Shops, hotels and offices need their hard floors cleaned every day, but struggle to staff the work. They want a floor cleaning robot that sweeps, vacuums and mops in one pass, finds its own way among people and furniture, and returns to charge by itself. We will design the charging station to suit it.

It works indoors on tile, stone, vinyl and short carpet, with ramps, door thresholds and spilt water. It must not drive down stairs. Cleaning staff fill, empty and rinse it without tools. They must be able to push it aside when it is switched off, and two people must be able to lift it. Bystanders need an emergency stop that still works if any one of its electrical parts fails.

It is a mid-priced machine: cost matters, but so does a service life of several years.

| Need | Target or limit |
|---|---|
| Yearly volume | 2,000 |
| Aisle to drive along and turn round in | 550 mm; soft parts may brush the shelves |
| Height while working | at most 430 mm |
| Mass, empty | at most 26 kg |
| Swept path | at least 350 mm |
| Mopped path | at least 280 mm |
| Clean water | at least 4.5 litres |
| Waste water | at least 2.4 litres |
| Dry litter | at least 1.2 litres |
| Travel speed | at least 0.5 m/s |
| Run on one charge, all tools working | 3 hours |
| Ramp, fully loaded | 5 degrees |
| Door threshold | 20 mm |
| Collision with a wall at full speed, fully loaded | no damage |

---

## What a full robot asks of its wheels

I aim for 23 kg empty. With both tanks and the bin full it weighs about 32 kg, or 314 N. On a 5° ramp the wheels must overcome 27 N of slope, about 9 N of rolling drag and up to 21 N from the mop (0.6 N m / 28 mm). That is 57 N × 62.5 mm / 2 = 1.8 N m at each wheel. A 125 mm wheel at 92 rpm gives 0.60 m/s, which the wheel driver caps at 0.52 m/s to spare the bumper. The brakes and larger battery asked for below add 1.3 kg, and 4% to these loads.

## Fitting three tools into a 550 mm turning circle

The robot turns about the middle of its wheel axis, so every part of the body must stay within 275 mm of that point.

| Choice | Taken | Rejected |
|---|---|---|
| Sweeping roller | between the wheels | ahead of them: its 69 mm hood lengthens the body, and the turning radius grows from 249 to at least 270 mm, which leaves hardly any room to steer |
| Wheel drive | motor inside the wheel | gear motor inboard: on the left only 1.2 mm separates the plates of wheel arm and sweeping deck |
| Wheel mounting | sprung arms, 25 mm droop | rigid axles: castors 137 mm ahead and 189 mm behind would lift the wheels over a hollow |
| Mop | roller, wetted and wrung as it turns | flat cloth: it keeps its dirt until someone washes it |
| Tanks | side drawers | opening lid: its turret would have to swing clear of the lidar, and it could not be the lifting point |

The sweeping brush is only 214 mm long, so a 200 mm side brush on the right feeds it. The mop lies behind the wheels, where 310 mm fits.

Drawers open 190 mm. This brings the tank's innermost point, its valve, to 193 mm from the middle, outside the 191 mm body, so the tank lifts straight out. Clean water is on the right, waste water and litter on the left.

## Wheels that stay on the floor

Each hub motor gives 2 N m continuously and 6 N m at peak. Two 6002 bearings carry the wheel on a fixed 15 mm axle. With half the full weight, the axle sees 157 N × 18 mm = 2.8 N m at the arm. Even if the weakest section took it all, the 10.2 mm neck before the thread with its 6 mm bore, that is 2,830 / 92 mm³ = 31 MPa; 303 yields at about 190.

On a level floor the arm rests against the chassis. Over a hollow, a spring pulls its horn: 30.3 mm × 2.1 N/mm plus about 23 N of initial tension gives 87 N. At the wheel that is 87 × 52 / 75 = 60 N as it starts to drop, and about 36 N at the full 25 mm.

There is no brake, so that the robot can be pushed. The price is that it creeps when stopped on a ramp. So each wheel needs a spring-applied brake of 1.3 N m, half as much again as 27 N × 62.5 mm / 2 = 0.84 N m, with a hand release for pushing. I allow 0.3 kg for each and 3 W to hold it off; room for it has to be found.

## Driving and lifting the tools

| Axis | Needed | Available |
|---|---|---|
| Sweeping roller | 0.3 N m allowed | 0.11 N m × 3 through a 20:60 belt = 0.33 N m |
| Mop roller | 37 N × 0.5 × 28 mm = 0.52 N m, plus wringing, to be measured: over 0.08 N m needs a stronger motor | 0.6 N m, 0.9 peak |
| Sweep lift | 17 N × 80/62 × 9 mm = 0.2 N m | 1 N m |
| Mop lift | about 41 N × 58/50 × 15 mm = 0.71 N m, near mid-stroke | 1 N m |

The mop's gear motor lies inside its roller, which saves width. Worm gears hold both lifts without current. The cranks only push, so the decks can ride up over bumps.

Roller, wringer trough and end cap slide out to the right together. An orange tab frees the skirt and one knob frees the cap.

## A moulded floor under a steel frame

The chassis needs castor wells, wheel humps and many screw bosses. One moulding gives them all, where folded steel would need separate pieces. Plastic would creep under full drawers, so a steel deck, two bulkheads and a top plate carry the slides. The lid is screwed to the top plate. Lifting a full robot puts an average of 314 / 4 = 79 N on each screw between top plate and bulkheads.

| Pieces | Material | Process and what it asks |
|---|---|---|
| Chassis | PC-ABS V0 | injection moulding; 3 mm wall, draft |
| Covers, hoods of both tool decks, air duct | PC-ABS | injection moulding; few slides |
| Dark bands, bin | PC | injection moulding; bands pass infrared |
| Tanks and lids | PP | injection moulding, then welding |
| Deck, bulkheads, hangers | galvanised steel, 1.5 and 2 mm | laser and bend, the deck left flat; no cutting tools to pay for at 2,000 |
| Wheel arms | S355, 3 mm | laser and bend, bush seats reamed in line |
| Drawer trays; sweeping side plates | stainless 304 | laser and bend; laser, left flat |
| Axles; pivot shafts | stainless 303 | turning; sawn bar with turned grooves |
| Rims | aluminium 6061 | turned from tube |
| Wheel covers, motor cap | aluminium A380 | die casting; 8,000 covers a year repay the die |
| Wringer trough, mop core | aluminium 6063 | extrusion or drawn tube, sawn |
| Tyres; flat seals | rubber | moulded; die-cut |

Motors, pumps, blower, battery, castors, slides, bearings, lidar, camera and computer are bought.

## Stopping, sensing and bumping

The stop button has two closed contacts, each feeding one of two relays in series. The second contact also feeds a small third relay, which cuts off the resistor that precharges the drives. Pressing it cuts wheels and tools, while the computer stays on. Six drop sensors look for stairs. The bumper moves 8 mm. Its magnets work two Hall switches, and two rubber cushions take the last 5.5 mm.

## Leads and hoses that move

Boards stand on the front bulkhead, on the far side from the tanks and 15 mm above the deck. Looms drop through one edged slot. Wheel leads leave through the hollow axles.

The drip hose is the delicate one. Its barb moves 2 × 58 × sin 12.5° = 25 mm as the mop falls its full 25°, so the hose lies in a free bow of 21 mm radius. It must be cut to 167 mm, within 2 mm.

## Building and servicing

1. Fit castors, hangers, pumps and bumper to the chassis.
2. Hang the mop deck, sweeping deck and wheel arms, then fit springs, lifts and steel deck.
3. Add the front bulkhead, boards, mast, rear bulkhead and lid, then the shells and battery.
4. Slide in the mop cartridge, then fit skirts, drawers and side brush.

The battery leaves through a rear hatch with two thumb screws. The sweeping brush is split and changes from below.

## Check against the brief

| Target | Verdict |
|---|---|
| 2,000 a year | processes suit it; not costed |
| 550 mm aisle | met: 472 mm wide over the brush; the body turns in 498 mm, while bristles fold against the shelf |
| Height, 430 mm | met: 385 mm; the raised push handle reaches 461 mm |
| Mass, 26 kg | to be weighed: 23 kg, estimated, and 24.3 kg with the brakes and larger battery |
| Swept and mopped path, 350 and 280 mm | met: 390 and 310 mm |
| Clean water, 4.5 litres | met: 5.1 litres with 6 mm of air |
| Waste water, 2.4 litres | met, to be measured: 171.5 cm² × 14.8 cm = 2.54 litres at the level switch, 15 mm below the lid, less 0.05 for the step over the slide, leaves 2.49 |
| Litter, 1.2 litres | met by the sum, heaping to be tested: below the inlet the bin holds 132 cm² × 10.1 cm = 1.33 litres, less 0.10 for filter, lid and grooves, which leaves 1.23. This is why the bin takes 14 mm of the waste tank's room and has a flat, wide inlet: without that room, and with the sill 10 mm lower, it would hold only about 1.0 |
| Speed, 0.5 m/s | met: 0.52 m/s, as capped for collisions; the motors could give 0.60 |
| 3 hours | missed: 25.2 V × 18.8 Ah / 160 W = 2.96 h, with no reserve for ageing. The 160 W must still be measured, and the pack sized to it: blower, roller motor and computer alone are rated at 110 + 40 + 9 = 159 W. Five cells in parallel instead of four give 23.5 Ah, for 0.7 kg: 592 Wh / 166 W = 3.6 h with the brakes held off, and 3 h until age has taken a sixth. The pack grows from 164 to about 205 mm wide, but the rounded shell leaves 190 at its back, so its fit is still to be shown |
| 5° ramp | torque met, 1.9 of 2 N m; grip to be tested, since on the springs it needs 57 / 120 = 0.48 friction |
| 20 mm threshold | missed from rest: 157 N × 46 mm = 7.2 N m against 6; with a run-up at the capped 0.52 m/s, to be tested. The skirt clears 22 mm. A stronger motor alone won't cure it, as the edge asks for 46 / 42.5 = 1.08 friction. Question to the buyer: may wedges be laid there? |
| Collision | not shown: at the capped speed 32 kg × (0.52 m/s)² / 2 = 4.3 J, or 4.5 J with the brakes and larger battery on board, and the cushions take about 5 J. Softer rubber, or wheels still driving, can use up that tenth, so the cushions must grow, and the chassis be checked for 4.5 J / 5.5 mm = 820 N on average. At 0.60 m/s it would be 5.8 J |
| Stairs | to be tested: six sensors, the front pair 56 mm ahead of the castor's tread. To stop in that takes 0.52² / 0.112 = 2.4 m/s² without any delay; if it falls short, the pair must look further ahead |
| Emergency stop | met by the circuit, to be tested: if the second or third relay welds or their contact sticks, the first still cuts the drives. If the first relay welds or its contact sticks, the second and third still open. Without the third, the 47 Ω precharge resistor would then pass up to 29.4 / 47 = 0.63 A from a full battery |
| Emptying without tools | met: latches, tab and knob work by hand |
| Several years of use | not shown: a charge a day is 1,100 hours a year, to be set against the makers' lives of motors, pumps and battery |
| Carpet and spilt water | open: the mop lifts for carpet, but the blower would draw a puddle into the dry bin; a sensor must be added to stop it |
| Finding its way, docking | sensors fitted; software and station to be tested |
| Pushing when off | to be tested with the brakes released by hand: the driver shorts the motor windings, which drags, and the handle is low |
| Lifting by two | 24.3 kg suits two people, with a recess on each side; the lid's rim and screws, which take the pull, are to be tested |

Some weak spots stay open. The left 80 mm of the body's width is not swept, so lanes must overlap. The mop is lifted by one arm, so its far end hangs an estimated 5 mm lower, at 15 mm, and can catch a 20 mm threshold; the other arm needs a lift too. The side brush touches the right wheel when that wheel hangs right down, and must then be stopped.

The brakes, larger battery, larger cushions, puddle sensor and second mop lift are not in the model that follows yet. I hold its release until all are drawn in, brakes first; the threshold waits for the buyer.

design.py (build123d, millimetres) builds the pieces and their assembly, and ends with product, the parts list, where each made piece names the folder of its shop programs. Part 1 of 5:

FILE: design.py
"""Compact commercial sweeping, vacuuming and mopping robot. X is forward, Y to its left, Z up."""

import math
import re
from functools import cache

from build123d import *


# Outline and covers
LENGTH, WIDTH, HEIGHT = 445, 400, 385
SIDE_R, END_R, CORNER_R = 620, 900, 130  # the three arcs of the outline
BODY = -9  # the body stands this far inside the skirt's outline
WALL, SEAM = 3, 0.5
SKIRT_Z, LEDGE_Z, BODY_Z, SILL_Z, DOOR_Z, LID_Z, RIM_Z, TOP_Z = 22, 94, 102, 142.5, 143, 322, 346, 355
DOOR_X = (-160, 110)
GRIP_X, GRIP_W, GRIP_Z, GRIP_Y = -6, 96, 287, 171  # middle, width, floor and back of the grip recess
PADDLE_W, PADDLE_H, PADDLE_Z = 50, 11, 301
DOOR_RIB_T = 1.8
BAND_X, BAND_R, BAND_T = 120, 8, 2.5
UPPER_BAND, LOWER_BAND = (222, LID_Z), (110, 166)
VEE_W, VEE_Z, VEE_DEPTH = 92, (250, 259, 273), 8  # camera recess: lower edge, root, upper edge
PORT_D, PORT_Z, BEZEL = 19, 197, (33, 23, 2)  # the port's raised bezel: foot, top and height
DIMPLE_Y, DIMPLE, DIMPLE_DEPTH = 48, ((140, 14), (123.5, 6)), 3.5  # teardrop recesses of the lower band: height and radius of head and foot
HOOD_ANGLE, HOOD_W, HOOD_OUT, HOOD_Z = 45, 30, 10, (250, 298, 308)  # wedge on the left corner
BLOCK_X, BLOCK_SLOT = (-133, -56), (-126, -63, 98, 104)  # raised block of the skirt and its exhaust slot
WINDOW_X, WINDOW_Z, WINDOW, SCOOP = 85, 123, (34, 10), (43, 26)
TAB_X, TAB_Z, TAB, TAB_TRAVEL = -9, 31, (48, 8), 3  # pressed down, the tab frees the right skirt
BULGE_X, BULGE_R = 131, 16  # over the side brush motor
BUMPER_Y, STRIP_Y, STRIP_Z, STRIP_T = 158, 152, 41, 2
LIDAR_X, TURRET_D, SLIT_Z, POST_W, TURRET_BLEND = 164, 68, (375, 382), 8, 4
STOP_Y, STOP_Z, STOP_X = 25, 328, -213.5
STOP_RIB_Y, STOP_RIB_T, STOP_RIB_X = 18, 1.8, (-198, -150, -90)  # the lid's ribs beside the stop button: end of the toe, of the slope and of the rib
MAIN_SWITCH, RECEIVER = (-22, 304), (-213, 30, 14)  # the dock receiver's face, width and height

# Frame
PLATE_Z, DECK_Z, SHEET, HEAVY = 91, 141, 1.5, 2  # undersides of chassis plate and deck; two gauges of steel
PLATE_TOP, DECK_TOP = PLATE_Z + WALL, DECK_Z + HEAVY
BOSS_H = 5
WELL_X, WELL_Y, WELL_Z = (87, 200), 118, 28  # the chassis' front well
FRONT_X, REAR_X, BULKHEAD_Z = 110.5, -144, 336.5  # the bulkheads' faces toward the drawers, and their top
BACK_X, SHELF_Z = REAR_X - HEAVY, DECK_TOP + HEAVY  # the rear bulkhead's back, and the battery's shelf
PILOT = {2.9: 2.3, 3.5: 2.8, 4.2: 3.3}  # holes for thread-forming screws
CLINCH_HOLE, STANDOFF_HOLE, STANDOFF_L = 5.4, 4.2, 8

# Running gear
WHEEL_X, WHEEL_Y, WHEEL_R, TYRE_W, HUMP_X = -10, 145, 62.5, 30, -15
RIM_R, RIM_BORE, RIM_W, COVER_T, COVER_PCD, COVER_SCREWS = 55, 94, 25, 3.5, 101, 6
AXLE_FLATS, AXLE_END, AXLE_BORE, AXLE_THREAD, STATOR_SEAT, BEARING_Z = 13, 30.5, 6, (12, 1.25), 18, 5.5
WHEEL_BEARING, SWEEP_BEARING, MOP_BEARING = (15, 20.4, 32, 9), (8, 10.6, 16, 5), (8, 12.5, 22, 7)  # 6002, F688, 608: bore, inner ring, outside, width
BEARING_GRIP = 0.01  # outer rings are pressed in, N7
PIVOT_X, PIVOT_Z, PIVOT_D = 65, 58, 8  # on each side a stub shaft carries the wheel arm and one end of the sweeping deck
ARM_Y, ARM_T, ARM_NOSE = (124, 166), 3, 90
HANGER_X, HORN_X, SPRING_Z, SPRING_Y, ANCHOR_X, ANCHOR_D, SPRING_PIN_D = (55, 83), (68, 82), 110, 175, -36, 6, 5
CLIP_GROOVE, CLIP_T, BUSH_D, BUSH_FLANGE, END_PLAY = 6, 0.7, 10, 1, 0.2
DROOP = 19.3  # degrees of arm, 25 at the wheel; on a level floor the arm stands against the chassis
FRONT_CASTOR = dict(x=143, wheel=50, width=18, trail=16, high=70, plate=50, holes=38)
REAR_CASTOR = dict(x=-189, wheel=32, width=12, trail=10, high=45, plate=34, holes=24)
SKID_Z, KEEL_X, KEEL_Y, REAR_WELL, REAR_SKID = 6, (120, 155), 55.5, (-210, -161, 32), (-186, 28)  # ramps beside the castors
BUMPER_TRAVEL, GUIDE_Y, GUIDE_Z, BUFFER_Y, BUFFER_Z, SEAT_X, PLATE_BACK = 8, 72, 64, 50, 40, 214, 5
CUSHION_Y, CUSHION_Z, CUSHION, ACCESS_D = 22, 44, (30, 25, 17), 10  # two rubber blocks take 5 J in the bumper's last 5.5 mm

# Side brush
BRUSH_X, BRUSH_Y, BRUSH_R, HUB_R, TUFTS, TUFT_D, TUFT_SLOPE = 119, -172, 100, 31, 10, 6.5, 12
BRUSH_TURN = 15  # the gearbox's middle lies inward of its shaft

# Sweeping deck, drawn lowered
SWEEP_X, SWEEP_R, SWEEP_Y, SWEEP_FOOT, HOOD_T = -15, 30, (-98, 120.8), 13, 2.5
THROAT_X, THROAT_Y, THROAT_R, THROAT_Z, SWEEP_RISE, SWEEP_FALL, SWEEP_HORN_Z = 29, 28, 17.5, 66, 16, 2, 128
SWEEP_SHAFT_D, PULLEY_Y, PULLEY_L, LIP_T = 10, -103, 16, 2
BELT_TEETH, PULLEY_TEETH, BELT_CENTRES, BELT_ANGLE = 100, (60, 20), 58.61, 28  # 2 mm round-tooth belt

# Mop deck, drawn raised
MOP_X, MOP_Z, MOP_R, MOP_W, MOP_END, MOP_NOSE = -125, 48, 28, 310, 157, -84
MOP_PIVOT_X, MOP_HANGER_Y, MOP_ARM_Y, MOP_HORN_Z, MOP_RISE, MOP_FALL = -67, 45.7, (46, 50.4), 136, 3, 25
MOP_TOP, MOP_TAIL, MOP_SKIRT, TROUGH_Z = MOP_Z + MOP_R + 2 + HOOD_T, MOP_X - MOP_R - 2 - HOOD_T, 40, (28, 47)
CORE_D, CORE_BORE, CUP_D, MOP_MOTOR_Y, MOP_SPRING_AT, MOP_SEAT = 48, 44, 42.8, 62, (MOP_X, 24), MOP_TOP + 0.5
DRIP_X, DRIP_Y, PICKUP, PICKUP_D, PICKUP_R, PICKUP_Y, PICKUP_TOP = -112, -112, (-91.6, 33.6), 5, 10, 171, 60
SHAFT_SEAL, MOP_SHAFT_L, MOP_FLOAT = (8, 16, 5), 25, 2.5
LACING_X, LACING_Y, LACING_T, LACING_BAYS = (-96, -73.5), 41.5, 2.6, 4  # diagonal ribs between the hood's arms

# Lifts and pumps
LIFT_Z, CRANK_THROW, CRANK_R, CRANK_PIN, HORN_BACK, HORN_FRONT = 120, (9, 15), 20, 6, 5, 8.5
SWEEP_LIFT, MOP_LIFT = (PIVOT_X - 1, -81), (MOP_PIVOT_X - 23, -30)  # x of the shaft, y of the gearbox's face
SWEEP_CRANK = math.degrees(math.acos((SWEEP_LIFT[0] - PIVOT_X + HORN_BACK + CRANK_PIN / 2) / CRANK_THROW[0]))  # where the roller meets a level floor
CLEAN_X, WASTE_X, COUPLING_Z, PUMP_Y, PUMP_Z = -24, -52, 163, 70, 113

# Drawers and air path
TRAY_Z, TRAY_T, TRAY_Y, TANK_T, TANK_TOP, TANK_R, TANK_DRAFT = 144, 1, 161, 2.2, 310, 14, 0.6
TRAY_WALL_Z, POST_Y, POST_DEPTH, POST_TAB = 262, (155, 162), 14, (8, 24, 6)  # rear and front post of a tray; its tab's reach past the screw, height and gap to the wall
CLEAN_TANK, WASTE_TANK, BIN, BIN_TOP = (-140, 106, -155.8, -11), (-140, -9, 11, 155.8), (-2, 106.5, 54, 159.9), 320.5
CLEAN_NECK, WASTE_NECK, NECK_H = (-95, -112, 50), (-74.5, 83, 110), 8  # x, y and bore: a hand goes into the waste tank
LATCH_TRAVEL, LATCH_SEAT, GASKET_T, SEAL_T, SEAL_GAP = 3.5, (272, 290), 8, 3, 2.1
RUNNER, RUNNER_Z, RUNNER_END, DRAWER_TRAVEL = (17, 10, 278), (154.5, 173.5), 152, 190  # the two drawers' slides pass each other, the right one's below
SEAT_Y, SEAT_X0, INLET, FILTER, FILTER_AT, BLOWER = 47, 4, (8, 46, 280, 304), (48, 110, 20), (76.5, 255), (73, 236)
DUCT_T, RISER, EXHAUST, OUTLET, CUFF = 2.2, (5, 49, 308), (65, 99, 200), (71, 93, 20, 44), (45, 1.5)

# Battery, handle and electrics
BATTERY, HATCH_Y, HATCH_Z, HATCH_SCREW, GUIDE_X = (57, 164, 138), 113, 286, (96, 215), -190
HANDLE_X, HANDLE_Y, HANDLE_Z, HANDLE_D, HANDLE_L, HANDLE_R, LUG_Y, LUG_TOP = -223, 58, 295, 12, 160, 25, 51, 330
CONTACT_X, CONTACT_Y, CONTACT_W, CONTACT_Z = -215, 44, 22, 60
MAST_X, MAST_Y, MAST_KNEE, MAST_LEAN, CAMERA_Z = 168, 34, (252, 293), 31, 281  # the sensor bracket leans as the upper face of the recess does
DISPLAY_Z, SOCKET_Z, CLEAN_LEVEL_X, WASTE_LEVEL_Z = 306, 235, -76, 295
LOOM_SLOT, LEVEL_SLOT = (136, 162, -125, 125, 10), (-109, -87, -9, 9, 5)
FRONT_SLOT, REAR_SLOT, CABLE_HOLE = (-9, 9, 252, 328, 8), (-29, 6, 314, 328, 6), 10  # all pass their leads' plugs
BOARD_X, BOARD_T = FRONT_X + STANDOFF_L, 1.6
CONTROL_BOARD, POWER_BOARD, COMPUTER = (0, 200, 230, 84), (-76, 288, 130, 76), (84, 288, 104, 76)  # y, z, width, height


# Sketches and features
def rad(degrees):
    return math.radians(degrees)


def polar(centre, r, degrees):
    return centre[0] + r * math.cos(rad(degrees)), centre[1] + r * math.sin(rad(degrees))


def ring_of(centre, r, count, first=0):
    return [polar(centre, r, first + 360 * k / count) for k in range(count)]


def grid(us, vs):
    return [(u, v) for u in us for v in vs]


def both(value, about=0):
    return about - value, about + value


def spot(axis, at, point):
    """A sketch's point in space. A sketch across an axis has the other two coordinates, in alphabetical order."""
    u, v = point
    return {"x": (at, u, v), "y": (u, at, v), "z": (u, v, at)}[axis]


def across(axis, at):
    return {"x": Plane.YZ.offset(at), "y": Plane.XZ.offset(-at), "z": Plane.XY.offset(at)}[axis]


def outline(*corners):
    """A sketch through corners (u, v) or (u, v, radius)."""
    if sum(a[0] * b[1] - b[0] * a[1] for a, b in zip(corners, corners[1:] + corners[:1])) < 0:
        corners = corners[::-1]
    with BuildSketch() as sketch:
        Polygon(*[c[:2] for c in corners], align=None)
        for radius in {c[2] for c in corners if c[2:] and c[2]}:
            fillet([sketch.vertices().sort_by_distance((*c[:2], 0))[0] for c in corners if c[2:] == (radius,)], radius)
    return sketch.sketch


def rect(u0, u1, v0, v1, r=0):
    return outline((u0, v0, r), (u1, v0, r), (u1, v1, r), (u0, v1, r))


def rects(points, w, h, r=0):
    with BuildSketch() as sketch:
        with Locations(*points):
            RectangleRounded(w, h, r) if r else Rectangle(w, h)
    return sketch.sketch


def circles(points, d):
    with BuildSketch() as sketch:
        with Locations(*points):
            Circle(d / 2)
    return sketch.sketch


def flatted(d, over_flat, flats=1):
    """A shaft's section, flat toward +v."""
    with BuildSketch() as sketch:
        Circle(d / 2)
        reach = over_flat - d / 2 if flats == 1 else over_flat / 2
        with Locations(*[(0, side * (reach + d / 2)) for side in (1, -1)[:flats]]):
            Rectangle(d, d, mode=Mode.SUBTRACT)
    return sketch.sketch


def tangents(a, ra, b, rb):
    """Where a line touches two circles on the right of the way from a to b."""
    angle = math.degrees(math.atan2(b[1] - a[1], b[0] - a[0]) - math.acos((ra - rb) / math.dist(a, b)))
    return polar(a, ra, angle), polar(b, rb, angle)


def link(*eyes):
    """A sketch that wraps circles (u, v, r), listed anticlockwise."""
    runs = [tangents(a[:2], a[2], b[:2], b[2]) for a, b in zip(eyes, eyes[1:] + eyes[:1])]
    with BuildSketch() as sketch:
        with BuildLine():
            for run, following in zip(runs, runs[1:] + runs[:1]):
                line = Line(*run)
                TangentArc(run[1], following[0], tangent=line % 1)
        make_face()
    return sketch.sketch


def bent(points, t, r=None):
    """The section of bent sheet: one face runs through the points, and the metal lies to its left."""
    r, near, far = r or t, [], []
    ways = [(Vector(*b) - Vector(*a)).normalized() for a, b in zip(points, points[1:])]
    for point, a, b in zip(points, ways[:1] + ways, ways + ways[-1:]):
        turn, shift = a.cross(b).Z, Vector(0, 0, 1).cross(a + b) * (t / (1 + a.dot(b)))
        inner, outer = (r, r + t) if abs(turn) > 1e-6 else (0, 0)
        near.append((*point, outer if turn > 0 else inner))
        far.append((point[0] + shift.X, point[1] + shift.Y, inner if turn > 0 else outer))
    return outline(*near, *far[::-1])


def prism(sketch, axis, start, end, draft=0):
    """The sketch drawn along an axis; with draft it narrows toward the end."""
    plane, rise = across(axis, start), (0, 0, abs(end - start))
    solids = [Solid.extrude_taper(f, rise, draft) if draft else Solid.extrude(f, rise) for f in sketch.faces()]
    if (end > start) == (axis == "y"):
        solids = [s.mirror(Plane.XY) for s in solids]
    return Part([s.moved(plane.location) for s in solids])


def pad(sketch, axis, start, end, draft=0):
    add(prism(sketch, axis, start, end, draft))


def pocket(sketch, axis, start, end, draft=0):
    add(prism(sketch, axis, start, end, draft), mode=Mode.SUBTRACT)


def trim(sketch, axis):
    add(prism(sketch, axis, -LENGTH, LENGTH), mode=Mode.INTERSECT)


def holes(points, d, axis, start, end, draft=0):
    pocket(circles(points, d), axis, start, end, draft)


def pilots(points, screw, axis, mouth, bottom):
    """Cored holes for thread-forming screws."""
    holes(points, PILOT[screw] + 0.1, axis, mouth, bottom, 0.5)


def box(x0, x1, y0, y1, z0, z1):
    return prism(rect(x0, x1, y0, y1), "z", z0, z1)


def turned(*corners):
    """A solid of revolution about Z, through corners (r, z) or (r, z, radius)."""
    with BuildPart() as part:
        with BuildSketch(Plane.XZ):
            add(outline(*corners))
        revolve(axis=Axis.Z)
    return part.part


def tube(bore, d, z0, z1):
    return turned((bore / 2, z0), (d / 2, z0), (d / 2, z1), (bore / 2, z1))


def blend(axis, *sections):
    """A ruled loft through (place on the axis, sketch)."""
    return Part([Solid.make_loft([across(axis, at) * sketch.face().outer_wire() for at, sketch in sections], ruled=True)])


def mirrored(piece):
    with BuildPart() as part:
        add(piece.mirror(Plane.XZ))
    return part.part


# The outline: side arcs, end arcs and the corner arcs that touch both
SIDE_CENTRE, END_CENTRE = (0, WIDTH / 2 - SIDE_R), (LENGTH / 2 - END_R, 0)
SPAN = math.dist(SIDE_CENTRE, END_CENTRE)
SIDE_ANGLE = math.degrees(math.atan2(-SIDE_CENTRE[1], END_CENTRE[0]) - math.acos((SPAN**2 + (SIDE_R - CORNER_R) ** 2 - (END_R - CORNER_R) ** 2) / (2 * SPAN * (SIDE_R - CORNER_R))))
CORNER = polar(SIDE_CENTRE, SIDE_R - CORNER_R, SIDE_ANGLE)
END_ANGLE = math.degrees(math.asin(CORNER[1] / (END_R - CORNER_R)))


@cache
def plan(off):
    """The outline, offset outward by off."""
    a, m, b = (polar(CORNER, CORNER_R + off, angle) for angle in (END_ANGLE, 45, SIDE_ANGLE))
    with BuildSketch() as sketch:
        with BuildLine():
            for s in (1, -1):
                ThreePointArc((s * a[0], -s * a[1]), (s * (LENGTH / 2 + off), 0), (s * a[0], s * a[1]))
                ThreePointArc(*[(s * x, s * y) for x, y in (a, m, b)])
                ThreePointArc((s * b[0], s * b[1]), (0, s * (WIDTH / 2 + off)), (-s * b[0], s * b[1]))
                ThreePointArc(*[(-s * x, s * y) for x, y in (b, m, a)])
        make_face()
    return sketch.sketch


def half_width(x, off):
    centre, r = (SIDE_CENTRE, SIDE_R) if abs(x) < polar(CORNER, CORNER_R + off, SIDE_ANGLE)[0] else (CORNER, CORNER_R)
    return centre[1] + math.sqrt((r + off) ** 2 - (abs(x) - centre[0]) ** 2)


def half_length(y, off):
    centre, r = (END_CENTRE, END_R) if abs(y) < polar(CORNER, CORNER_R + off, END_ANGLE)[1] else (CORNER, CORNER_R)
    return centre[0] + math.sqrt((r + off) ** 2 - (abs(y) - centre[1]) ** 2)


@cache
def hull(*rows):
    """A solid of the outline through rows (z, offset)."""
    return blend("z", *[(z, plan(off)) for z, off in rows])


def body_form(inset, z0=0, z1=HEIGHT):
    return prism(plan(BODY - inset), "z", z0, z1)


def skirt_form(inset):
    past, drop = bool(inset), 0.4 * inset
    return hull((SKIRT_Z - past, -inset), (LEDGE_Z - drop, -1 - inset), (BODY_Z - drop, BODY + 0.4 - inset), (SILL_Z + past, BODY - 0.1 - inset))


def lid_form(inset):
    return hull((LID_Z + SEAM - bool(inset), BODY - inset), (RIM_Z - 0.4 * inset, BODY - 0.4 - inset), (TOP_Z - inset, BODY - 10 - 0.4 * inset))


def on_wall(x, z, off):
    """A plane on the right side's wall: its z points out, its x forward."""
    angle = math.asin(x / (SIDE_R + off))
    return Plane((x, -half_width(x, off), z), x_dir=(math.cos(angle), math.sin(angle), 0), z_dir=(math.sin(angle), -math.cos(angle), 0))


# Hole patterns that two pieces share
SILL_BOSSES = [(x, -half_width(x, -18.5)) for x in (-49, -175)] + [(-half_length(72, -18.5), -72)]
TOE_BOSS = (141, -half_width(141, -17))
BOSS_TOPS = [DECK_Z - 0.5] * len(SILL_BOSSES) + [BODY_Z]
FRONT_SHELL_SCREWS, REAR_SHELL_SCREWS = grid(both(165), (236, 300)), grid(both(136), (200, 290))
GRIP_SCREWS = grid(both(40, GRIP_X), both(160))
LID_SCREWS, MAST_TOP = GRIP_SCREWS + grid((REAR_X + 29, FRONT_X - 30), both(110)), BULKHEAD_Z + SHEET
TURRET_SCREWS, TURRET_FOOT = [polar((LIDAR_X, 0), 41, a) for a in (90, 180, 270)], 342
DOOR_SCREWS, TONGUE_SCREWS = grid((-120, 85), (172, 250)), grid(both(15.5, GRIP_X), [LID_Z - 5.2])


# Covers
@cache
def make_lid():
    with BuildPart() as lid:
        add(lid_form(0))
        add(lid_form(WALL), mode=Mode.SUBTRACT)
        under = TOP_Z - WALL
        for y in both(70):  # ribs
            pad(rects([(-5, y)], 350, 1.8), "z", under, under - 7, 1)
        pad(rects(grid((-90, -5, 80), [0]), 1.8, 300), "z", under, under - 7, 1)
        pad(circles(LID_SCREWS, 7.5), "z", under, MAST_TOP, 1)
        for gusset in ((18, 1.8), (1.8, 18)):
            pad(rects(LID_SCREWS, *gusset), "z", under, under - 11, 1)
        add(prism(rects([(x, y + math.copysign(17, y)) for x, y in GRIP_SCREWS], 2.2, 30), "z", under + 0.5, MAST_TOP + 1, 0.5) & lid_form(1))  # tie the grips' rim to the screws
        pilots(LID_SCREWS, 3.5, "z", MAST_TOP, under)
        pad(circles(TURRET_SCREWS, 6.4), "z", under, TURRET_FOOT + 2.5, 1)
        pilots(TURRET_SCREWS, 2.9, "z", TURRET_FOOT + 2.5, under + 0.8)
        r = TURRET_D / 2 + 0.3
        add(Pos(LIDAR_X, 0, TOP_Z) * turned((r, -1), (r + TURRET_BLEND, -1), (r + TURRET_BLEND, 0), (r + 1.6, 0.6, 3), (r + 0.7, 2), (r, 2)))
        holes([(LIDAR_X, 0)], TURRET_D + 0.6, "z", under, TOP_Z + 2)
        add(stop_notch(), mode=Mode.SUBTRACT)
        add([stop_rib(y) for y in both(STOP_RIB_Y, STOP_Y)])
    return lid.part


def stop_rib(y):
    """It stands behind the rear shell's tab, and takes the blow on the stop button"""
    back, (toe, knee, end), under, foot = 0.1 - half_length(y + STOP_RIB_T / 2, BODY - WALL), STOP_RIB_X, TOP_Z - WALL, LID_Z + SEAM
    blade = prism(rect(back - 0.1, end, *both(STOP_RIB_T / 2, y)), "z", under, foot, 0.5) & lid_form(1)
    return blade & prism(outline((-LENGTH, foot), (toe, foot), (knee, under - 7), (end, under - 7), (end, under), (-LENGTH, under)), "y", -WIDTH, WIDTH)


def stop_notch():
    return prism(outline((STOP_Y - 20.5, LID_Z), (STOP_Y + 20.5, LID_Z), (STOP_Y + 19.8, RIM_Z - 0.5, 6), (STOP_Y - 19.8, RIM_Z - 0.5, 6)), "x", -LENGTH / 2, STOP_X + 9)


def turret_form(inset):
    r, foot = TURRET_D / 2 - inset, TURRET_FOOT - bool(inset)
    return turned((0, foot), (r + 0.2, foot), (r - 0.4, SLIT_Z[0] - 1), (r - 1.4, HEIGHT - inset, 1.5 - inset / 2), (0, HEIGHT - inset))


def turret_slits():
    """Three slits between posts at 60, 180 and 300 degrees, each drawn straight outward."""
    r = TURRET_D / 2 - 1
    front, side = polar((0, 0), r, 60 - math.degrees(POST_W / 2 / r)), polar((0, 0), r, 60 + math.degrees(POST_W / 2 / r))
    slits = [prism(rect(*both(front[1]), *SLIT_Z, 2), "x", 2 * TURRET_D, 11)]
    for s in (1, -1):
        slits.append(prism(rect(-TURRET_D, side[0], *SLIT_Z, 2), "y", s * 2 * TURRET_D, s * POST_W / 2))
    return slits


@cache
def make_turret():
    ears = [(x - LIDAR_X, y) for x, y in TURRET_SCREWS]
    with BuildPart() as turret:
        add(turret_form(0))
        for ear in ears:
            pad(link((0, 0, 12), (*ear, 5)), "z", TURRET_FOOT, TURRET_FOOT + 2.5)
        add(turret_form(2.5), mode=Mode.SUBTRACT)
        holes(ears, 3.2, "z", TURRET_FOOT, TURRET_FOOT + 2.5)
        add(turret_slits(), mode=Mode.SUBTRACT)
    return turret.part


def band_zone(heights, margin=0, draft=0):
    """With draft it widens over the corners, where the wall runs nearly along the mould's pull."""
    x, z0, z1, r = BAND_X - margin, heights[0] - margin, heights[1] + margin, max(BAND_R + margin, 2)
    knees = [(LENGTH, z0), (LENGTH, z1)] if not draft else [(x + 60, z0 - draft), (LENGTH, z0 - draft), (LENGTH, z1 + draft), (x + 60, z1 + draft)]
    return prism(outline((x, z0, r), *knees, (x, z1, r)), "y", -WIDTH, WIDTH)


def band_openings():
    return [band_zone(LOWER_BAND, -5, 0.6), band_zone((UPPER_BAND[0], LID_Z - 3), -5, 0.6)]


def shell_lugs():
    """Bosses on webs, behind the upper window, through which the mould reaches them."""
    return circles(FRONT_SHELL_SCREWS, 7.6) + rects([(y + math.copysign(8, y), z) for y, z in FRONT_SHELL_SCREWS], 16, 2.4)


@cache
def make_front_shell(drilled=True):
    with BuildPart() as shell:
        add(body_form(0, BODY_Z + SEAM, LID_Z))
        add(body_form(WALL), mode=Mode.SUBTRACT)
        for heights in (LOWER_BAND, UPPER_BAND):  # ledges that the bands are bonded to
            add((body_form(BAND_T, BODY_Z + SEAM, LID_Z) - body_form(BAND_T + 1.8)) & band_zone(heights, 4))
            add(band_zone(heights, 0.1, 0.6) - body_form(BAND_T), mode=Mode.SUBTRACT)
        add(band_openings(), mode=Mode.SUBTRACT)
        low, knee = BODY_Z + SEAM, FRONT_X + 60
        trim(outline((FRONT_X, low), (knee, low + 0.6), (LENGTH, low + 0.6), (LENGTH, LID_Z - 0.6), (knee, LID_Z - 0.6), (FRONT_X, LID_Z)), "y")  # draft
        add(prism(shell_lugs(), "x", BAND_X + 5, FRONT_X + SHEET, 0.6) & body_form(BAND_T + 0.4))
        pilots(FRONT_SHELL_SCREWS, 3.5, "x", FRONT_X + SHEET, BAND_X + 5)
        foot, top, high = BEZEL
        nose = LENGTH / 2 + BODY
        add(blend("x", (nose - 0.4, circles([(0, PORT_Z + 1.5)], foot)), (nose + high, circles([(0, PORT_Z)], top))))
        holes([(0, PORT_Z)], PORT_D - 0.4, "x", nose - WALL - 0.5, nose + high - WALL, 3)  # cored from behind
        if drilled:
            holes([(0, PORT_Z)], PORT_D, "x", 200, LENGTH)
    return shell.part


def band(heights):
    return (body_form(0) - body_form(BAND_T)) & band_zone(heights)


def vee(inset):
    """The camera's recess: its upper face looks down at the floor."""
    low, root, high = VEE_Z
    nose = LENGTH / 2 + BODY
    mouth = rect(*both(VEE_W / 2 + 1.3 * inset), low - 1.4 * inset, high + 2 * inset, 3)
    return blend("x", (nose - VEE_DEPTH - inset, rect(*both(VEE_W / 2 - 7 + 0.5 * inset), root - 0.8 - 0.3 * inset, root + 0.8 + 0.3 * inset, 0.5)), (nose, mouth))


HOOD_AT = polar(CORNER, CORNER_R + BODY, HOOD_ANGLE)


@cache
def make_upper_band():
    with BuildPart() as part:
        add(band(UPPER_BAND))
        add(vee(BAND_T) & body_form(1))
        add(vee(0), mode=Mode.SUBTRACT)
        pocket(rects([(HOOD_AT[1] - 1, HOOD_Z[1] - 9)], 10, 8, 2), "x", 150, LENGTH)  # for the edge sensor's cable
    return part.part


def dimples(inset):
    face = half_length(DIMPLE_Y, BODY)
    return [prism(link(*[(y, z, r + inset) for z, r in DIMPLE]), "x", face + 1.5, face - DIMPLE_DEPTH - inset, 8) for y in both(DIMPLE_Y)]


@cache
def make_lower_band():
    with BuildPart() as part:
        add(band(LOWER_BAND))
        add([dimple & body_form(1) for dimple in dimples(BAND_T)])
        add(dimples(0), mode=Mode.SUBTRACT)
    return part.part


def hood_side(inset):
    low, tip, high = HOOD_Z
    r = CORNER_R + BODY
    fall, rise = (tip - low) / HOOD_OUT, (high - tip) / HOOD_OUT
    return (r - 3, low - 3 * fall + inset * math.hypot(1, fall)), (r + HOOD_OUT + 0.8 - 1.08 * inset, tip - 0.4 * inset, 3.5 - inset), (r - 3, high + 3 * rise - inset * math.hypot(1, rise))


def hood_form(inset):
    low, tip, high = HOOD_Z
    r = CORNER_R + BODY
    with BuildPart() as form:
        pad(rect(*both(HOOD_W / 2 + 0.5 - inset), low - 20, high + 20), "x", r - 3, r + 20, 3)
        trim(outline(*hood_side(inset)), "y")
    return form.part


@cache
def make_sensor_hood():
    with BuildPart() as hood:
        add(hood_form(0))
        add(hood_form(1.6), mode=Mode.SUBTRACT)
        holes([(0, 0)], 2 * (CORNER_R + BODY), "z", 0, HEIGHT)
        trim(rect(0, WIDTH, HOOD_Z[0] + 3.5, HEIGHT), "y")  # a blunt toe
    return hood.part


def lug_notches():
    return prism(rects(grid(both(LUG_Y - SHEET / 2), [HANDLE_Z - 2]), 4, 22), "x", -LENGTH, REAR_X)


def shell_wells(inset):
    """The rear shell's screws go in from behind."""
    return prism(circles(REAR_SHELL_SCREWS, 9.6 + 1.4 * inset), "x", -192, BACK_X - WALL + inset, 0.7)


@cache
def make_rear_shell():
    with BuildPart() as shell:
        add(body_form(0, DOOR_Z, RIM_Z) - body_form(WALL))
        trim(rect(-LENGTH, DOOR_X[0] - SEAM, -WIDTH, WIDTH), "z")
        trim(outline((-WIDTH, DOOR_Z), (WIDTH, DOOR_Z), (WIDTH, LID_Z), (STOP_Y + 19.5, LID_Z), (STOP_Y + 19.2, RIM_Z - 1.2, 6), (STOP_Y - 19.2, RIM_Z - 1.2, 6), (STOP_Y - 19.5, LID_Z), (-WIDTH, LID_Z)), "x")
        pocket(rect(*both(HATCH_Y + SEAM), 0, HATCH_Z + SEAM, 8), "x", -LENGTH, REAR_X)
        add(lug_notches(), mode=Mode.SUBTRACT)
        pad(circles([(STOP_Y, STOP_Z)], 30.5), "x", STOP_X, STOP_X + 4.2)  # flat seats for the stop button and its nut
        pad(circles([MAIN_SWITCH], 25), "x", STOP_X, STOP_X + 4)
        holes([MAIN_SWITCH], 20.2, "x", -LENGTH, REAR_X)
        holes([(STOP_Y, STOP_Z)], 22.3, "x", -LENGTH, REAR_X)
        add(shell_wells(WALL) & body_form(1))
        add(shell_wells(0), mode=Mode.SUBTRACT)
        holes(REAR_SHELL_SCREWS, 4.5, "x", BACK_X - WALL, BACK_X)
    return shell.part


HATCH_SCREWS = grid(both(HATCH_SCREW[0]), HATCH_SCREW[1:])


def hatch_wells(inset):
    return prism(circles(HATCH_SCREWS, 22 + 1.5 * inset), "x", -214, GUIDE_X - WALL + inset, 2)


@cache
def make_battery_hatch():
    with BuildPart() as hatch:
        add(body_form(0) - body_form(WALL))
        trim(rect(-LENGTH, REAR_X, -WIDTH, WIDTH), "z")
        trim(outline((-HATCH_Y, DOOR_Z), (HATCH_Y, DOOR_Z), (HATCH_Y, HATCH_Z, 7.5), (-HATCH_Y, HATCH_Z, 7.5)), "x")
        add(hatch_wells(WALL) & body_form(1))
        add(prism(rects(grid([0], both(45, HATCH_SCREW[1])), 120, 2.2), "x", -213, BACK_X - BATTERY[0] - 0.3, 1) & body_form(1))  # ribs that keep the battery on its socket
        add(hatch_wells(0), mode=Mode.SUBTRACT)
        holes(HATCH_SCREWS, 4.5, "x", -LENGTH, REAR_X)
    return hatch.part


def grip_form(inset):
    x0, x1 = both(GRIP_W / 2 + 0.7 + inset, GRIP_X)
    z0 = GRIP_Z - 0.7 - inset
    return prism(outline((x0, z0, 5 + inset), (x1, z0, 5 + inset), (x1, LID_Z + 9), (x0, LID_Z + 9)), "y", -WIDTH / 2, inset - GRIP_Y, 2)


def finger_way():
    """The recess is open toward the front, where the fingers hook behind the door's skin."""
    x = GRIP_X + GRIP_W / 2 - 0.8
    return prism(rect(x, x + 8, GRIP_Z + 7, LID_Z + 2), "y", -TRAY_Y, -WIDTH / 2, 0.6) & body_form(WALL)


@cache
def make_right_door():
    seat = LATCH_SEAT[0]
    with BuildPart() as door:
        add(body_form(0, DOOR_Z, LID_Z) - body_form(WALL))
        trim(rect(*DOOR_X, -WIDTH, -100), "z")
        add(grip_form(WALL) & body_form(1, DOOR_Z, LID_Z))
        add(prism(circles(DOOR_SCREWS, 8), "y", -190, -TRAY_Y, 0.8) & body_form(1))
        (rear, z), (front, _) = DOOR_SCREWS[1::2]
        add(prism(rect(rear, front, *both(DOOR_RIB_T / 2, z)), "y", -191, -TRAY_Y - 0.2, 0.5) & body_form(1))  # takes the latch's load to the tray's posts
        add(prism(rects([(GRIP_X, seat - 1.2)], 11, 2.4), "y", -191, -TRAY_Y - 0.2, 0.5) & body_form(1))  # seat of the latch spring
        add(prism(rects(grid(both(4.4, GRIP_X), [seat + 5.5]), 2.2, 14), "y", -191, -TRAY_Y - 0.2, 0.5) & body_form(1))
        pad(circles(TONGUE_SCREWS, 6.4), "y", WALL - GRIP_Y, -TRAY_Y, 0.8)
        pilots(TONGUE_SCREWS, 2.9, "y", -TRAY_Y, 0.9 - GRIP_Y)
        add(grip_form(0), mode=Mode.SUBTRACT)
        add(finger_way(), mode=Mode.SUBTRACT)
        pocket(rect(*both(PADDLE_W / 2 + 0.3, GRIP_X), PADDLE_Z - PADDLE_H / 2 - LATCH_TRAVEL, PADDLE_Z + PADDLE_H / 2, 2), "y", -GRIP_Y - 1, -GRIP_Y + WALL + 1)
        for x, z in DOOR_SCREWS:
            pilots([(x, z)], 3.5, "y", -TRAY_Y, 0.5 - half_width(x, BODY - WALL))
    return door.part


@cache
def make_left_door():
    return mirrored(make_right_door())


LATCH_Y = GRIP_Y - WALL - 0.2  # the latch slides behind the recess


@cache
def make_door_latch():
    foot, top, depth = LATCH_SEAT[1], LID_Z + 3, LATCH_Y - TRAY_Y - 0.2
    with BuildPart() as latch:
        pad(outline((-6, foot), (6, foot), (29, foot + 2), (29, PADDLE_Z + 8), (10, PADDLE_Z + 12), (10, top), (-10, top), (-10, PADDLE_Z + 12), (-29, PADDLE_Z + 8), (-29, foot + 2)), "y", 0, 2.4)
        pad(rects([(0, PADDLE_Z)], PADDLE_W, PADDLE_H, 2.2), "y", 0, -6.2, 1)
        pad(rects([(0, foot + 1.2)], 12, 2.4), "y", 2.4, depth, 0.5)  # the spring bears here
        pad(rects(grid(both(8.8), [(foot + top) / 2 + 1]), 2.2, top - foot - 2), "y", 2.4, depth, 1)
        pocket(outline((0.8, top + 0.1), (9, top + 0.1), (9, top - 5)), "x", -20, 20)  # lead-in
        pocket(rects([(0, PADDLE_Z)], 15.2, 6.4, 1) + rects(grid(both(16.4), [PADDLE_Z]), 12.8, 6.4, 1), "y", 2.4, -3.8, 1)
    return latch.part


def block_form(inset):
    rows = hull((LEDGE_Z - 1 - 3 * inset, -1.3 - inset), (SILL_Z - 4 - 0.4 * inset, -1.9 - inset), (SILL_Z - inset, -6 - 0.4 * inset))
    return rows & prism(rect(BLOCK_X[0] + inset, BLOCK_X[1] - inset, -WIDTH, -150), "z", 80, SILL_Z + 1, 1)


def bulge_form(inset):
    return prism(circles([(BULGE_X, -half_width(BULGE_X, -BULGE_R - 3))], 2 * (BULGE_R - inset)), "z", LEDGE_Z - 4 - 3 * inset, BODY_Z - inset, 2)


def scoop():
    """The wall sensor's opening, flared outward."""
    slot = lambda w, h: rects([(0, 0)], w, h, 0.45 * h)
    return on_wall(WINDOW_X, WINDOW_Z, BODY).location * blend("z", (-4.5, slot(*WINDOW)), (-2.3, slot(*WINDOW)), (0.4, slot(*SCOOP)))


def skirt_openings(right):
    """Openings toward the side, and the charging contact's toward the rear."""
    side = [prism(rect(*BLOCK_SLOT, 1), "y", -WIDTH, -178)]
    if right:
        side += [prism(rects([(TAB_X, TAB_Z - TAB_TRAVEL / 2)], TAB[0], TAB[1] + TAB_TRAVEL, 2), "y", -WIDTH, -190), scoop()]
    return side, prism(rects([(-CONTACT_Y, CONTACT_Z)], CONTACT_W - 2, 20, 3), "x", -LENGTH, -214)


def skirt(right):
    with BuildPart() as part:
        add(skirt_form(0))
        add(block_form(0))
        if right:
            add(bulge_form(0))
            add(bulge_form(WALL), mode=Mode.SUBTRACT)
        add(skirt_form(WALL), mode=Mode.SUBTRACT)
        add(block_form(WALL), mode=Mode.SUBTRACT)
        trim(outline((-LENGTH, -SEAM / 2), (0, -SEAM / 2), (0, -BUMPER_Y - SEAM), (LENGTH, -BUMPER_Y - SEAM), (LENGTH, -WIDTH), (-LENGTH, -WIDTH)), "z")
        add(box(DOOR_X[1], LENGTH, -WIDTH, 0, BODY_Z, HEIGHT), mode=Mode.SUBTRACT)
        pocket(rect(*both(RECEIVER[1] / 2 + 0.5), DECK_Z - RECEIVER[2] - 0.5, HEIGHT, 2), "x", -LENGTH, REAR_X)  # for the dock receiver
        for (x, y), top in zip(SILL_BOSSES + [TOE_BOSS], BOSS_TOPS):  # bosses on webs: the left ones are screwed down, the right ones slide in between chassis and deck
            centre = SIDE_CENTRE if abs(x) < CORNER[0] else CORNER
            out = math.degrees(math.atan2(y + centre[1], x - math.copysign(centre[0], x)))
            pad(circles([(x, y)], 8.4), "z", top, PLATE_TOP, 0.6)
            pad(link((x, y, 1.3), (*polar((x, y), 6.8, out), 1.3)), "z", top, PLATE_TOP + 1, 0.5)
        pilots(SILL_BOSSES, 3.5, "z", PLATE_TOP, PLATE_TOP + 13)
        holes(SILL_BOSSES, 4.6, "z", DECK_Z, PLATE_TOP + 15, 0.6)
        pilots([TOE_BOSS], 2.9, "z", PLATE_TOP, BODY_Z)
        side, rear = skirt_openings(right)
        add(side + [rear], mode=Mode.SUBTRACT)
    return part.part


@cache
def make_right_skirt():
    return skirt(True)


@cache
def make_left_skirt():
    return mirrored(skirt(False))


@cache
def make_wall_window():
    wall = on_wall(WINDOW_X, WINDOW_Z, BODY).location
    with BuildPart() as window:
        add(prism(rects([(0, 0)], WINDOW[0] + 8, WINDOW[1] + 6, 4), "z", -4.6, -2) & (wall.inverse() * skirt_form(WALL)))
        pad(rects([(0, 0)], WINDOW[0] - 0.2, WINDOW[1] - 0.2, 4.4), "z", -4, -2.2)
    return window.part


# The skirt's latch lies in the wall at the tab, with z outward
TAB_AT = on_wall(TAB_X, TAB_Z, 0).location
BOLT_X, BOLT_Z, BOLT_END, BOLT_NOSE = (-30, -16), (-7.2, -4.8), TAB[0] / 2 + 3, (-15.5, -12.5)
TAB_SEAT, TAB_SPRING_Z = (34, 34 + LATCH_SEAT[1] - LATCH_SEAT[0]), -10.2
NOSE_Y = PLATE_Z - TAB_Z - 2, PLATE_Z - TAB_Z + 2.4  # it stands 2.4 in a slot of the chassis


@cache
def make_skirt_tab():
    (x0, x1), (back, face), (heel, catch), (neck, tip) = BOLT_X, BOLT_Z, BOLT_NOSE, NOSE_Y
    with BuildPart() as tab:
        pad(outline((x0, -5.8, 2), (BOLT_END, -5.8, 2), (BOLT_END, 7, 2), (x1, 7, 1), (x1, neck), (x0, neck)), "z", back, face)
        pad(rects([(0, 0)], TAB[0] - 0.4, TAB[1] - 0.1, 2), "z", face, 1.2, 0.5)
        pad(outline((TAB_SEAT[1], back), (neck, back), (neck, catch), (tip, catch), (tip, catch - 0.8), (tip - 2.6, heel), (TAB_SEAT[1] + 0.1, heel)), "x", x0, x1)  # the nose and its lead-in
        pocket(rects([((x0 + x1) / 2, (TAB_SEAT[1] + neck) / 2)], x1 - x0 - 4, 2, 0.5), "z", face, heel + 2, 1)
        pocket(rects([(0, 0)], TAB[0] - 5, TAB[1] - 4.4, 1), "z", back, -1, 1)
        pocket(rects([(7 * k, 0) for k in range(-2, 3)], 1.2, TAB[1] - 2.5), "z", 1.2, 0.8)  # finger grooves
    return tab.part


def housing_rooms(out):
    """The bolt's way, which is open toward the wall, and the spring's pocket."""
    (x0, x1), top, play = BOLT_X, TAB_SEAT[1] - TAB_TRAVEL - 1, 0.3 + out
    low, high = (-8, top) if out else (-10, top + 1)
    way = outline((x0 - play, low), (BOLT_END + play, low), (BOLT_END + play, 5 if out else 8), (x1 + play, 5 if out else 8), (x1 + play, high), (x0 - play, high))
    return [prism(way, "z", -2, BOLT_Z[0] - 0.2 - out, 0.5), prism(rect(*both(3.1 + out, (x0 + x1) / 2), TAB_SEAT[0] - out, high), "z", BOLT_Z[0], TAB_SPRING_Z - 3 - out, 0.5)]


@cache
def make_latch_housing():
    top = TAB_SEAT[1] - TAB_TRAVEL - 1
    with BuildPart() as housing:
        add(housing_rooms(1.8))
        for flange in (rect(BOLT_X[0] - 9, BOLT_X[0], -8, top), rect(BOLT_X[1], BOLT_X[1] + 9, 8, top), rect(BOLT_END, BOLT_END + 9, -8, 5)):  # bonded to the skirt
            pad(flange, "z", -2, -6.2, 0.5)
        add(housing_rooms(0), mode=Mode.SUBTRACT)
        add(TAB_AT.inverse() * skirt_form(WALL), mode=Mode.INTERSECT)
    return housing.part


def well_face(z, inset=0):
    """The front wall of the chassis' well, which has one degree of draft."""
    return WELL_X[1] - inset - (PLATE_Z - z) * math.tan(rad(1))


GUIDES, BUFFERS, CUSHIONS = grid(both(GUIDE_Y), [GUIDE_Z]), grid(both(BUFFER_Y), [BUFFER_Z]), grid(both(CUSHION_Y), [CUSHION_Z])
GUIDE_END, BUFFER_END = well_face(GUIDE_Z - 4.5, WALL), well_face(BUFFER_Z + 4) + BUMPER_TRAVEL


@cache
def make_bumper():
    with BuildPart() as bumper:
        add(skirt_form(0) - skirt_form(WALL))
        add(box(100, LENGTH, -BUMPER_Y, BUMPER_Y, 0, BODY_Z), mode=Mode.INTERSECT)
        inside = skirt_form(1)
        add(prism(circles(GUIDES, 7.4), "x", 222, GUIDE_END, 0.5) & inside)  # guide posts with spring seats
        add(prism(rects(GUIDES, 14, 2), "x", 222, SEAT_X, 1) & inside)
        add(prism(rects(GUIDES, 2, 14), "x", 222, SEAT_X, 1) & inside)
        pilots(GUIDES, 3.5, "x", GUIDE_END, half_length(GUIDE_Y, -4))
        add(prism(circles(BUFFERS, 9.6), "x", 222, BUFFER_END, 1) & inside)  # stops that carry the switches' magnets
        holes(BUFFERS, 6.1, "x", BUFFER_END, BUFFER_END + 3)
        holes(BUFFERS, 5, "x", BUFFER_END + 3, half_length(BUFFER_Y, -4), 1)
    return bumper.part


@cache
def make_bumper_strip():
    with BuildPart() as strip:
        add(hull((SKIRT_Z, STRIP_T - 1.2), (SKIRT_Z + 4, STRIP_T - 0.4), (STRIP_Z, STRIP_T - 0.4)))
        add(skirt_form(0), mode=Mode.SUBTRACT)
        trim(rect(100, LENGTH, -WIDTH, WIDTH), "z")
        trim(outline((-STRIP_Y, SKIRT_Z, 4), (STRIP_Y, SKIRT_Z, 4), (STRIP_Y, STRIP_Z, 9), (-STRIP_Y, STRIP_Z, 9)), "x")
    return strip.part


# Side brush
TUFT_ROOT, TUFT_STRAIGHT, TUFT_BEND, HUB_Z = 14, 34, 400, (8, 21)
TIP_SLOPE = math.degrees(math.asin(math.sin(rad(TUFT_SLOPE)) - (BRUSH_R - TUFT_STRAIGHT * math.cos(rad(TUFT_SLOPE))) / TUFT_BEND))

TUFT_FALL = TUFT_STRAIGHT * math.sin(rad(TUFT_SLOPE)) + TUFT_BEND * (math.cos(rad(TIP_SLOPE)) - math.cos(rad(TUFT_SLOPE)))
TUFT_AT = Pos(0, 0, TUFT_D / 2 + TUFT_FALL) * Rot(0, 90 + TUFT_SLOPE, 0)
TUFT_PLACES = [Rot(0, 0, 360 * k / TUFTS - 90) * TUFT_AT for k in range(TUFTS)]


@cache
def make_tuft(free=False):
    """As the floor bends it: free, it is straight, and its tip hangs 5.5 lower."""
    with BuildPart() as tuft:
        pad(circles([(0, 0)], TUFT_D), "z", TUFT_ROOT, BRUSH_R + 1 if free else TUFT_STRAIGHT)
        if not free:
            with BuildSketch(Plane.XY.offset(TUFT_STRAIGHT)):
                Circle(TUFT_D / 2)
            revolve(axis=Axis((-TUFT_BEND, 0, TUFT_STRAIGHT), (0, -1, 0)), revolution_arc=TUFT_SLOPE - TIP_SLOPE)
    return tuft.part


@cache
def make_brush_hub():
    low, high = HUB_Z
    with BuildPart() as hub:
        with Locations(*TUFT_PLACES):
            add(prism(circles([(0, 0)], TUFT_D + 3), "z", TUFT_ROOT - 1, HUB_R + 3))
        add(prism(circles([(0, 0)], 2 * HUB_R), "z", low, high - 0.5), mode=Mode.INTERSECT)
        add(turned((0, low), (15.5, low), (16, low + 7.3), (15.5, high - 0.5), (0, high - 0.5)))
        add(turned((5.6, low + 2.2), (12.4, low + 2.2), (12.7, high), (5.3, high)), mode=Mode.SUBTRACT)
        pocket(flatted(6.2, 5.7), "z", high - 0.5, low + 2.5, 0.5)  # D bore for the 6 mm motor shaft
        holes([(0, 0)], 3.4, "z", low, high)
        with Locations(*TUFT_PLACES):
            add(make_tuft(), mode=Mode.SUBTRACT)
    return hub.part


# Chassis
def castor_holes(castor):
    return grid(both(castor["holes"] / 2, castor["x"]), both(castor["holes"] / 2))


def horn_slot(pivot_x, rear, back, front, forward):
    """The slot in the chassis for a horn whose edges swing so many degrees back and forward. Its ends are the stops."""
    edge = lambda x, degrees, z: (pivot_x + (x - pivot_x) / math.cos(rad(degrees)) + (z - PIVOT_Z) * math.tan(rad(degrees)), z)
    low, high = PLATE_Z, PLATE_TOP + BOSS_H
    return outline(edge(rear, -back, low), edge(front, forward, low), edge(front, forward, high), edge(rear, -back, high))


GEARBOX = polar((BRUSH_X, BRUSH_Y), 7, 90 + BRUSH_TURN)
HANGER_SCREWS = grid((HANGER_X[0] + 6, HANGER_X[1] - 6), both(5.5, -WHEEL_Y) + both(5.5, WHEEL_Y))
MOP_HANGER_SCREWS = grid([MOP_PIVOT_X], both(32))
CONTACT_SCREWS = grid((CONTACT_X + 11, CONTACT_X + 22), both(CONTACT_Y))
BRUSH_PLATE_SCREWS = [(104, -106), (140, -106), (122, -68)]
LIFT_FOOT = grid((-22, 8), [31])
LIFT_SCREWS = [(x + u, y + v) for x, y in (SWEEP_LIFT, MOP_LIFT) for u, v in LIFT_FOOT]
PUMPS, PUMP_FOOT = [(CLEAN_X, -PUMP_Y), (WASTE_X, PUMP_Y)], grid([-22], both(20))
PUMP_SCREWS = [(x + u, y + v) for x, y in PUMPS for u, v in PUMP_FOOT]
DRIVER, DRIVER_FOOT = (133, -83), grid(both(35), [0])
DRIVER_SCREWS = [(DRIVER[0] + u, DRIVER[1] + v) for u, v in DRIVER_FOOT]
FRONT_DROPS, CORNER_DROPS, REAR_DROPS, DROP_TAB = grid([183], both(98)), grid([154], both(150)), grid([-204], both(88)), 16  # ahead of the front castor, of the tyres, and behind the rear castor
FRONT_DROP_SCREWS, CORNER_DROP_SCREWS = ([(x, y - math.copysign(DROP_TAB, y)) for x, y in drops] for drops in (FRONT_DROPS, CORNER_DROPS))
HUNG_DROP_SCREWS, DROP_HIGH = CORNER_DROP_SCREWS + [(x + DROP_TAB, y) for x, y in REAR_DROPS], 12
ARM_MAGNET, WHEEL_SWITCH_X = (75, 85), 75  # the magnet leaves its switch when the wheel drops
FRONT_POSTS, REAR_POSTS, MIDDLE_POST = grid([123], both(140)), grid([-157], both(118)), (70, -3)
ANCHORS = grid([ANCHOR_X], both(SPRING_Y))
SKIRT_SCREWS, TOE_SCREWS = ([(x, -y) for x, y in points] for points in (SILL_BOSSES, [TOE_BOSS]))
PILLARS = grid((REAR_WELL[0] + 9, REAR_WELL[1] - 8), both(REAR_WELL[2] - 1.3))
WELL_TOP, DOME_R = WELL_Z + WALL, 45


def sunk_form(x0, x1, half, radii, floor, inset):
    """A well that hangs under the plate."""
    top = PLATE_Z + 10 * bool(inset)
    i, (rear, front) = inset - (top - PLATE_Z) * math.tan(rad(1)), radii
    return prism(outline((x0 + i, i - half, rear - i), (x1 - i, i - half, front - i), (x1 - i, half - i, front - i), (x0 + i, half - i, rear - i)), "z", top, floor + inset, 1)


def keel(y, inset):
    """A hollow ramp of 1 in 2 beside the front castor: it lifts the nose, the brush hub and the castor onto a step."""
    rear, front, low = KEEL_X[0] + 0.4 * inset, KEEL_X[1] - 0.25 * inset, SKID_Z + inset
    ramp = prism(outline((rear, low), (front, low), (front + 60, low + 30), (rear - 30, low + 30)), "y", -WIDTH, WIDTH)
    return prism(rect(WELL_X[0] + 5 + inset, WELL_X[1] - 3 - inset, *both(6 - inset, y)), "z", WELL_Z + 1 + inset, low, 1) & ramp


def rear_well(inset):
    """Its side walls run on down as ramps for the rear castor."""
    (x0, x1, half), (toe, inside) = REAR_WELL, REAR_SKID
    if inset:
        return sunk_form(*REAR_WELL, (5, 5), REAR_CASTOR["high"], inset)
    walls = sunk_form(*REAR_WELL, (5, 5), SKID_Z, 0) - prism(rect(x0 - 5, x1 + 5, *both(inside)), "z", SKID_Z, REAR_CASTOR["high"], 0.6)
    return walls & prism(outline((x0, SKID_Z), (toe, SKID_Z), (x1, SKIRT_Z + 1), (x1, PLATE_Z), (x0, PLATE_Z)), "y", -WIDTH, WIDTH)


def wells(inset):
    return [sunk_form(*WELL_X, WELL_Y, (12, 22), WELL_Z, inset), rear_well(inset)] + [keel(y, inset) for y in both(KEEL_Y)]


def dome(out):
    top, foot = FRONT_CASTOR["high"] + out, WELL_Z - (out < WALL)
    return Pos(FRONT_CASTOR["x"], 0) * turned((0, foot), (DOME_R + out + 0.8, foot), (DOME_R + out, top, 2 + out), (0, top))


def humps(out):
    top, foot = DECK_Z - WALL + out, PLATE_Z - (out < WALL)
    side = [(66 + out, foot), (63 + out, 108 + 0.4 * out, 20 + out), (30 + 0.4 * out, top, 20 + out)]
    profile = prism(outline(*[(HUMP_X + u, *rest) for u, *rest in side], *[(HUMP_X - u, *rest) for u, *rest in side[::-1]]), "y", -WIDTH, WIDTH)
    return [prism(rects([(HUMP_X, y)], 160, TYRE_W + 8 + 2 * out), "z", foot, DECK_Z + 1, 1) & profile for y in both(WHEEL_Y)]


def bosses(points, screw, floor, height):
    pad(circles(points, 2 * screw + 0.4), "z", floor, floor + height, 0.6)
    pilots(points, screw, "z", floor + height, floor - WALL)


@cache
def make_chassis(drilled=True):
    rib_top = PLATE_TOP + BOSS_H
    with BuildPart() as chassis:
        pad(plan(-9.5) & Pos(-PLATE_BACK, 0) * plan(-9.5), "z", PLATE_Z, PLATE_TOP)  # it stands back from the bumper
        for x, length in ((-165, 200), (-135, 290), (-36, 248), (-8, 248), (82, 200)):  # ribs
            pad(rects([(x, 0)], 2, length), "z", PLATE_TOP, rib_top - 1, 1)
        pad(rects(grid([-41.5], (-22, 60, 96)), 247, 2), "z", PLATE_TOP, rib_top - 1, 1)
        pad(rects(grid([HANGER_X[1] - 19], both(10.2, -WHEEL_Y) + both(10.2, WHEEL_Y)), 36, 2), "z", PLATE_TOP, PLATE_TOP + 11, 1)  # tie the hangers to the humps
        add(wells(0) + humps(WALL))
        add(wells(WALL) + humps(0), mode=Mode.SUBTRACT)
        add(dome(WALL))
        add(dome(0), mode=Mode.SUBTRACT)
        pad(rects([(x - 8, y + 5) for x, y in (SWEEP_LIFT, MOP_LIFT)], 44, 2), "z", PLATE_TOP, rib_top, 1)  # rests for lifts and pumps
        pad(rects(PUMPS, 2, 24), "z", PLATE_TOP, rib_top, 1)
        bosses(HANGER_SCREWS + MOP_HANGER_SCREWS, 4.2, PLATE_TOP, 9)
        bosses(CONTACT_SCREWS + LIFT_SCREWS + PUMP_SCREWS, 3.5, PLATE_TOP, BOSS_H)
        pad(circles(HUNG_DROP_SCREWS, 7.4), "z", PLATE_Z, PLATE_Z - BOSS_H, 0.6)
        pilots(HUNG_DROP_SCREWS, 3.5, "z", PLATE_Z - BOSS_H, PLATE_TOP)
        pad(rects(grid((HANGER_X[0] - 1.1, HANGER_X[1] + 1.1), both(WHEEL_Y)), 2, 24), "z", PLATE_Z, PLATE_Z - HEAVY, 2)  # square the hangers
        for y in both(CUSHION_Y):  # back the bumper's cushions
            add(prism(rects(grid([WELL_X[1] - 15], both(8, y)), 28, 2), "z", WELL_TOP, CUSHION_Z + 16, 0.6) & sunk_form(*WELL_X, WELL_Y, (12, 22), WELL_Z, 1) - dome(1))
        for (x, y), top, sides in zip(SILL_BOSSES + [TOE_BOSS], BOSS_TOPS, ((1, -1), (1,), (1,), (-1,))):  # pockets that the right skirt's bosses slide into
            r = 5.3 - (top - PLATE_TOP) * math.tan(rad(0.6))
            pad(rects([(x, y + r)], 2 * r + 2.2, 2) + rects([(x + side * (r + 0.1), y + 1) for side in sides], 2, 2 * r), "z", PLATE_TOP, rib_top - 1, 1)
        add(TAB_AT * box(BOLT_X[0] - 1, BOLT_X[1] + 1, *both(6, NOSE_Y[1]), BOLT_NOSE[0] - 1, BOLT_NOSE[1] + 0.2), mode=Mode.SUBTRACT)  # keeps the skirt's latch
        bosses(BRUSH_PLATE_SCREWS + DRIVER_SCREWS + FRONT_DROP_SCREWS, 3.5, WELL_TOP, BOSS_H)
        bosses(castor_holes(FRONT_CASTOR), 4.2, FRONT_CASTOR["high"] + WALL, 9)
        bosses(castor_holes(REAR_CASTOR), 3.5, REAR_CASTOR["high"] + WALL, 9)
        posts = FRONT_POSTS + REAR_POSTS + [MIDDLE_POST]
        pad(circles(posts, 10), "z", PLATE_TOP, DECK_Z, 0.6)
        pilots(posts, 4.2, "z", DECK_Z, DECK_Z - 17)
        holes(posts, 5.4, "z", PLATE_Z, DECK_Z - 16, 0.6)
        pad(rects(PILLARS, 9, 2.4), "z", PLATE_TOP, DECK_Z, 0.55)  # take the rear castor's load up to the deck
        pad(rects([(x, y + math.copysign(3, y)) for x, y in PILLARS], 2.4, 7), "z", PLATE_TOP, DECK_Z, 0.55)
        pad(circles([MOP_SPRING_AT], 21), "z", PLATE_TOP, DECK_Z - 1, 0.6)  # guides the mop's spring
        holes([MOP_SPRING_AT], 16.2, "z", DECK_Z - 1, PLATE_Z, 0.6)
        pad(circles(ANCHORS, 12), "z", PLATE_TOP, SPRING_Z - 7, 0.6)
        holes(ANCHORS, ANCHOR_D + 0.25, "z", SPRING_Z - 7, DECK_TOP - 50, 0.5)
        holes(SKIRT_SCREWS, 4, "z", PLATE_Z, PLATE_TOP)
        holes(TOE_SCREWS, 3.4, "z", PLATE_Z, PLATE_TOP)
        for s in (1, -1):
            pocket(horn_slot(PIVOT_X, HORN_X[0], DROOP, HORN_X[1], 2), "y", s * (ARM_Y[1] - ARM_T - 0.8), s * (ARM_Y[1] + 0.8))
        pocket(horn_slot(PIVOT_X, PIVOT_X - HORN_BACK, SWEEP_FALL, PIVOT_X + HORN_BACK, SWEEP_RISE), "y", SWEEP_Y[0] - HEAVY - 1, SWEEP_Y[0] + 1)
        pocket(horn_slot(MOP_PIVOT_X, MOP_PIVOT_X - HORN_BACK, MOP_FALL + 0.5, MOP_PIVOT_X + HORN_FRONT, MOP_RISE), "y", -MOP_ARM_Y[1] - 1, 1 - MOP_ARM_Y[0])
        pocket(rects(FRONT_DROPS, 8.4, 12.4), "z", WELL_Z, WELL_TOP)
        for ways in (circles([(THROAT_X + 2, THROAT_Y)], 54), circles([GEARBOX], 12), rects([(DRIP_X - 5, DRIP_Y)], 28, 12, 5), rects([(PICKUP[0] - 4, PICKUP_Y)], 18, 12, 5),  # for hoses and cables
                     circles(grid([CONTACT_X + 31], both(CONTACT_Y)) + CORNER_DROPS + grid([-176], both(72)) + grid([92], both(154)) + [(-72, 178)], CABLE_HOLE),
                     rects([(36, -34)], 20, 14, 6), rects(grid([48], both(186)), 18, 16, 4)):
            pocket(ways, "z", rib_top, PLATE_Z, 1)
        if drilled:
            holes(GUIDES, 7.3, "x", WELL_X[1] - 6, WELL_X[1])
            holes(GUIDES, ACCESS_D, "x", WELL_X[0], WELL_X[0] + 6)  # a driver reaches the bumper's screws through these
    return chassis.part


# Steel frame
DOCKS, DOCK_FOOT = [(CLEAN_X, 0), (WASTE_X, 0)], grid(both(8.5), [0])
DOCK_SCREWS = [(x + u, y + v) for x, y in DOCKS for u, v in DOCK_FOOT]
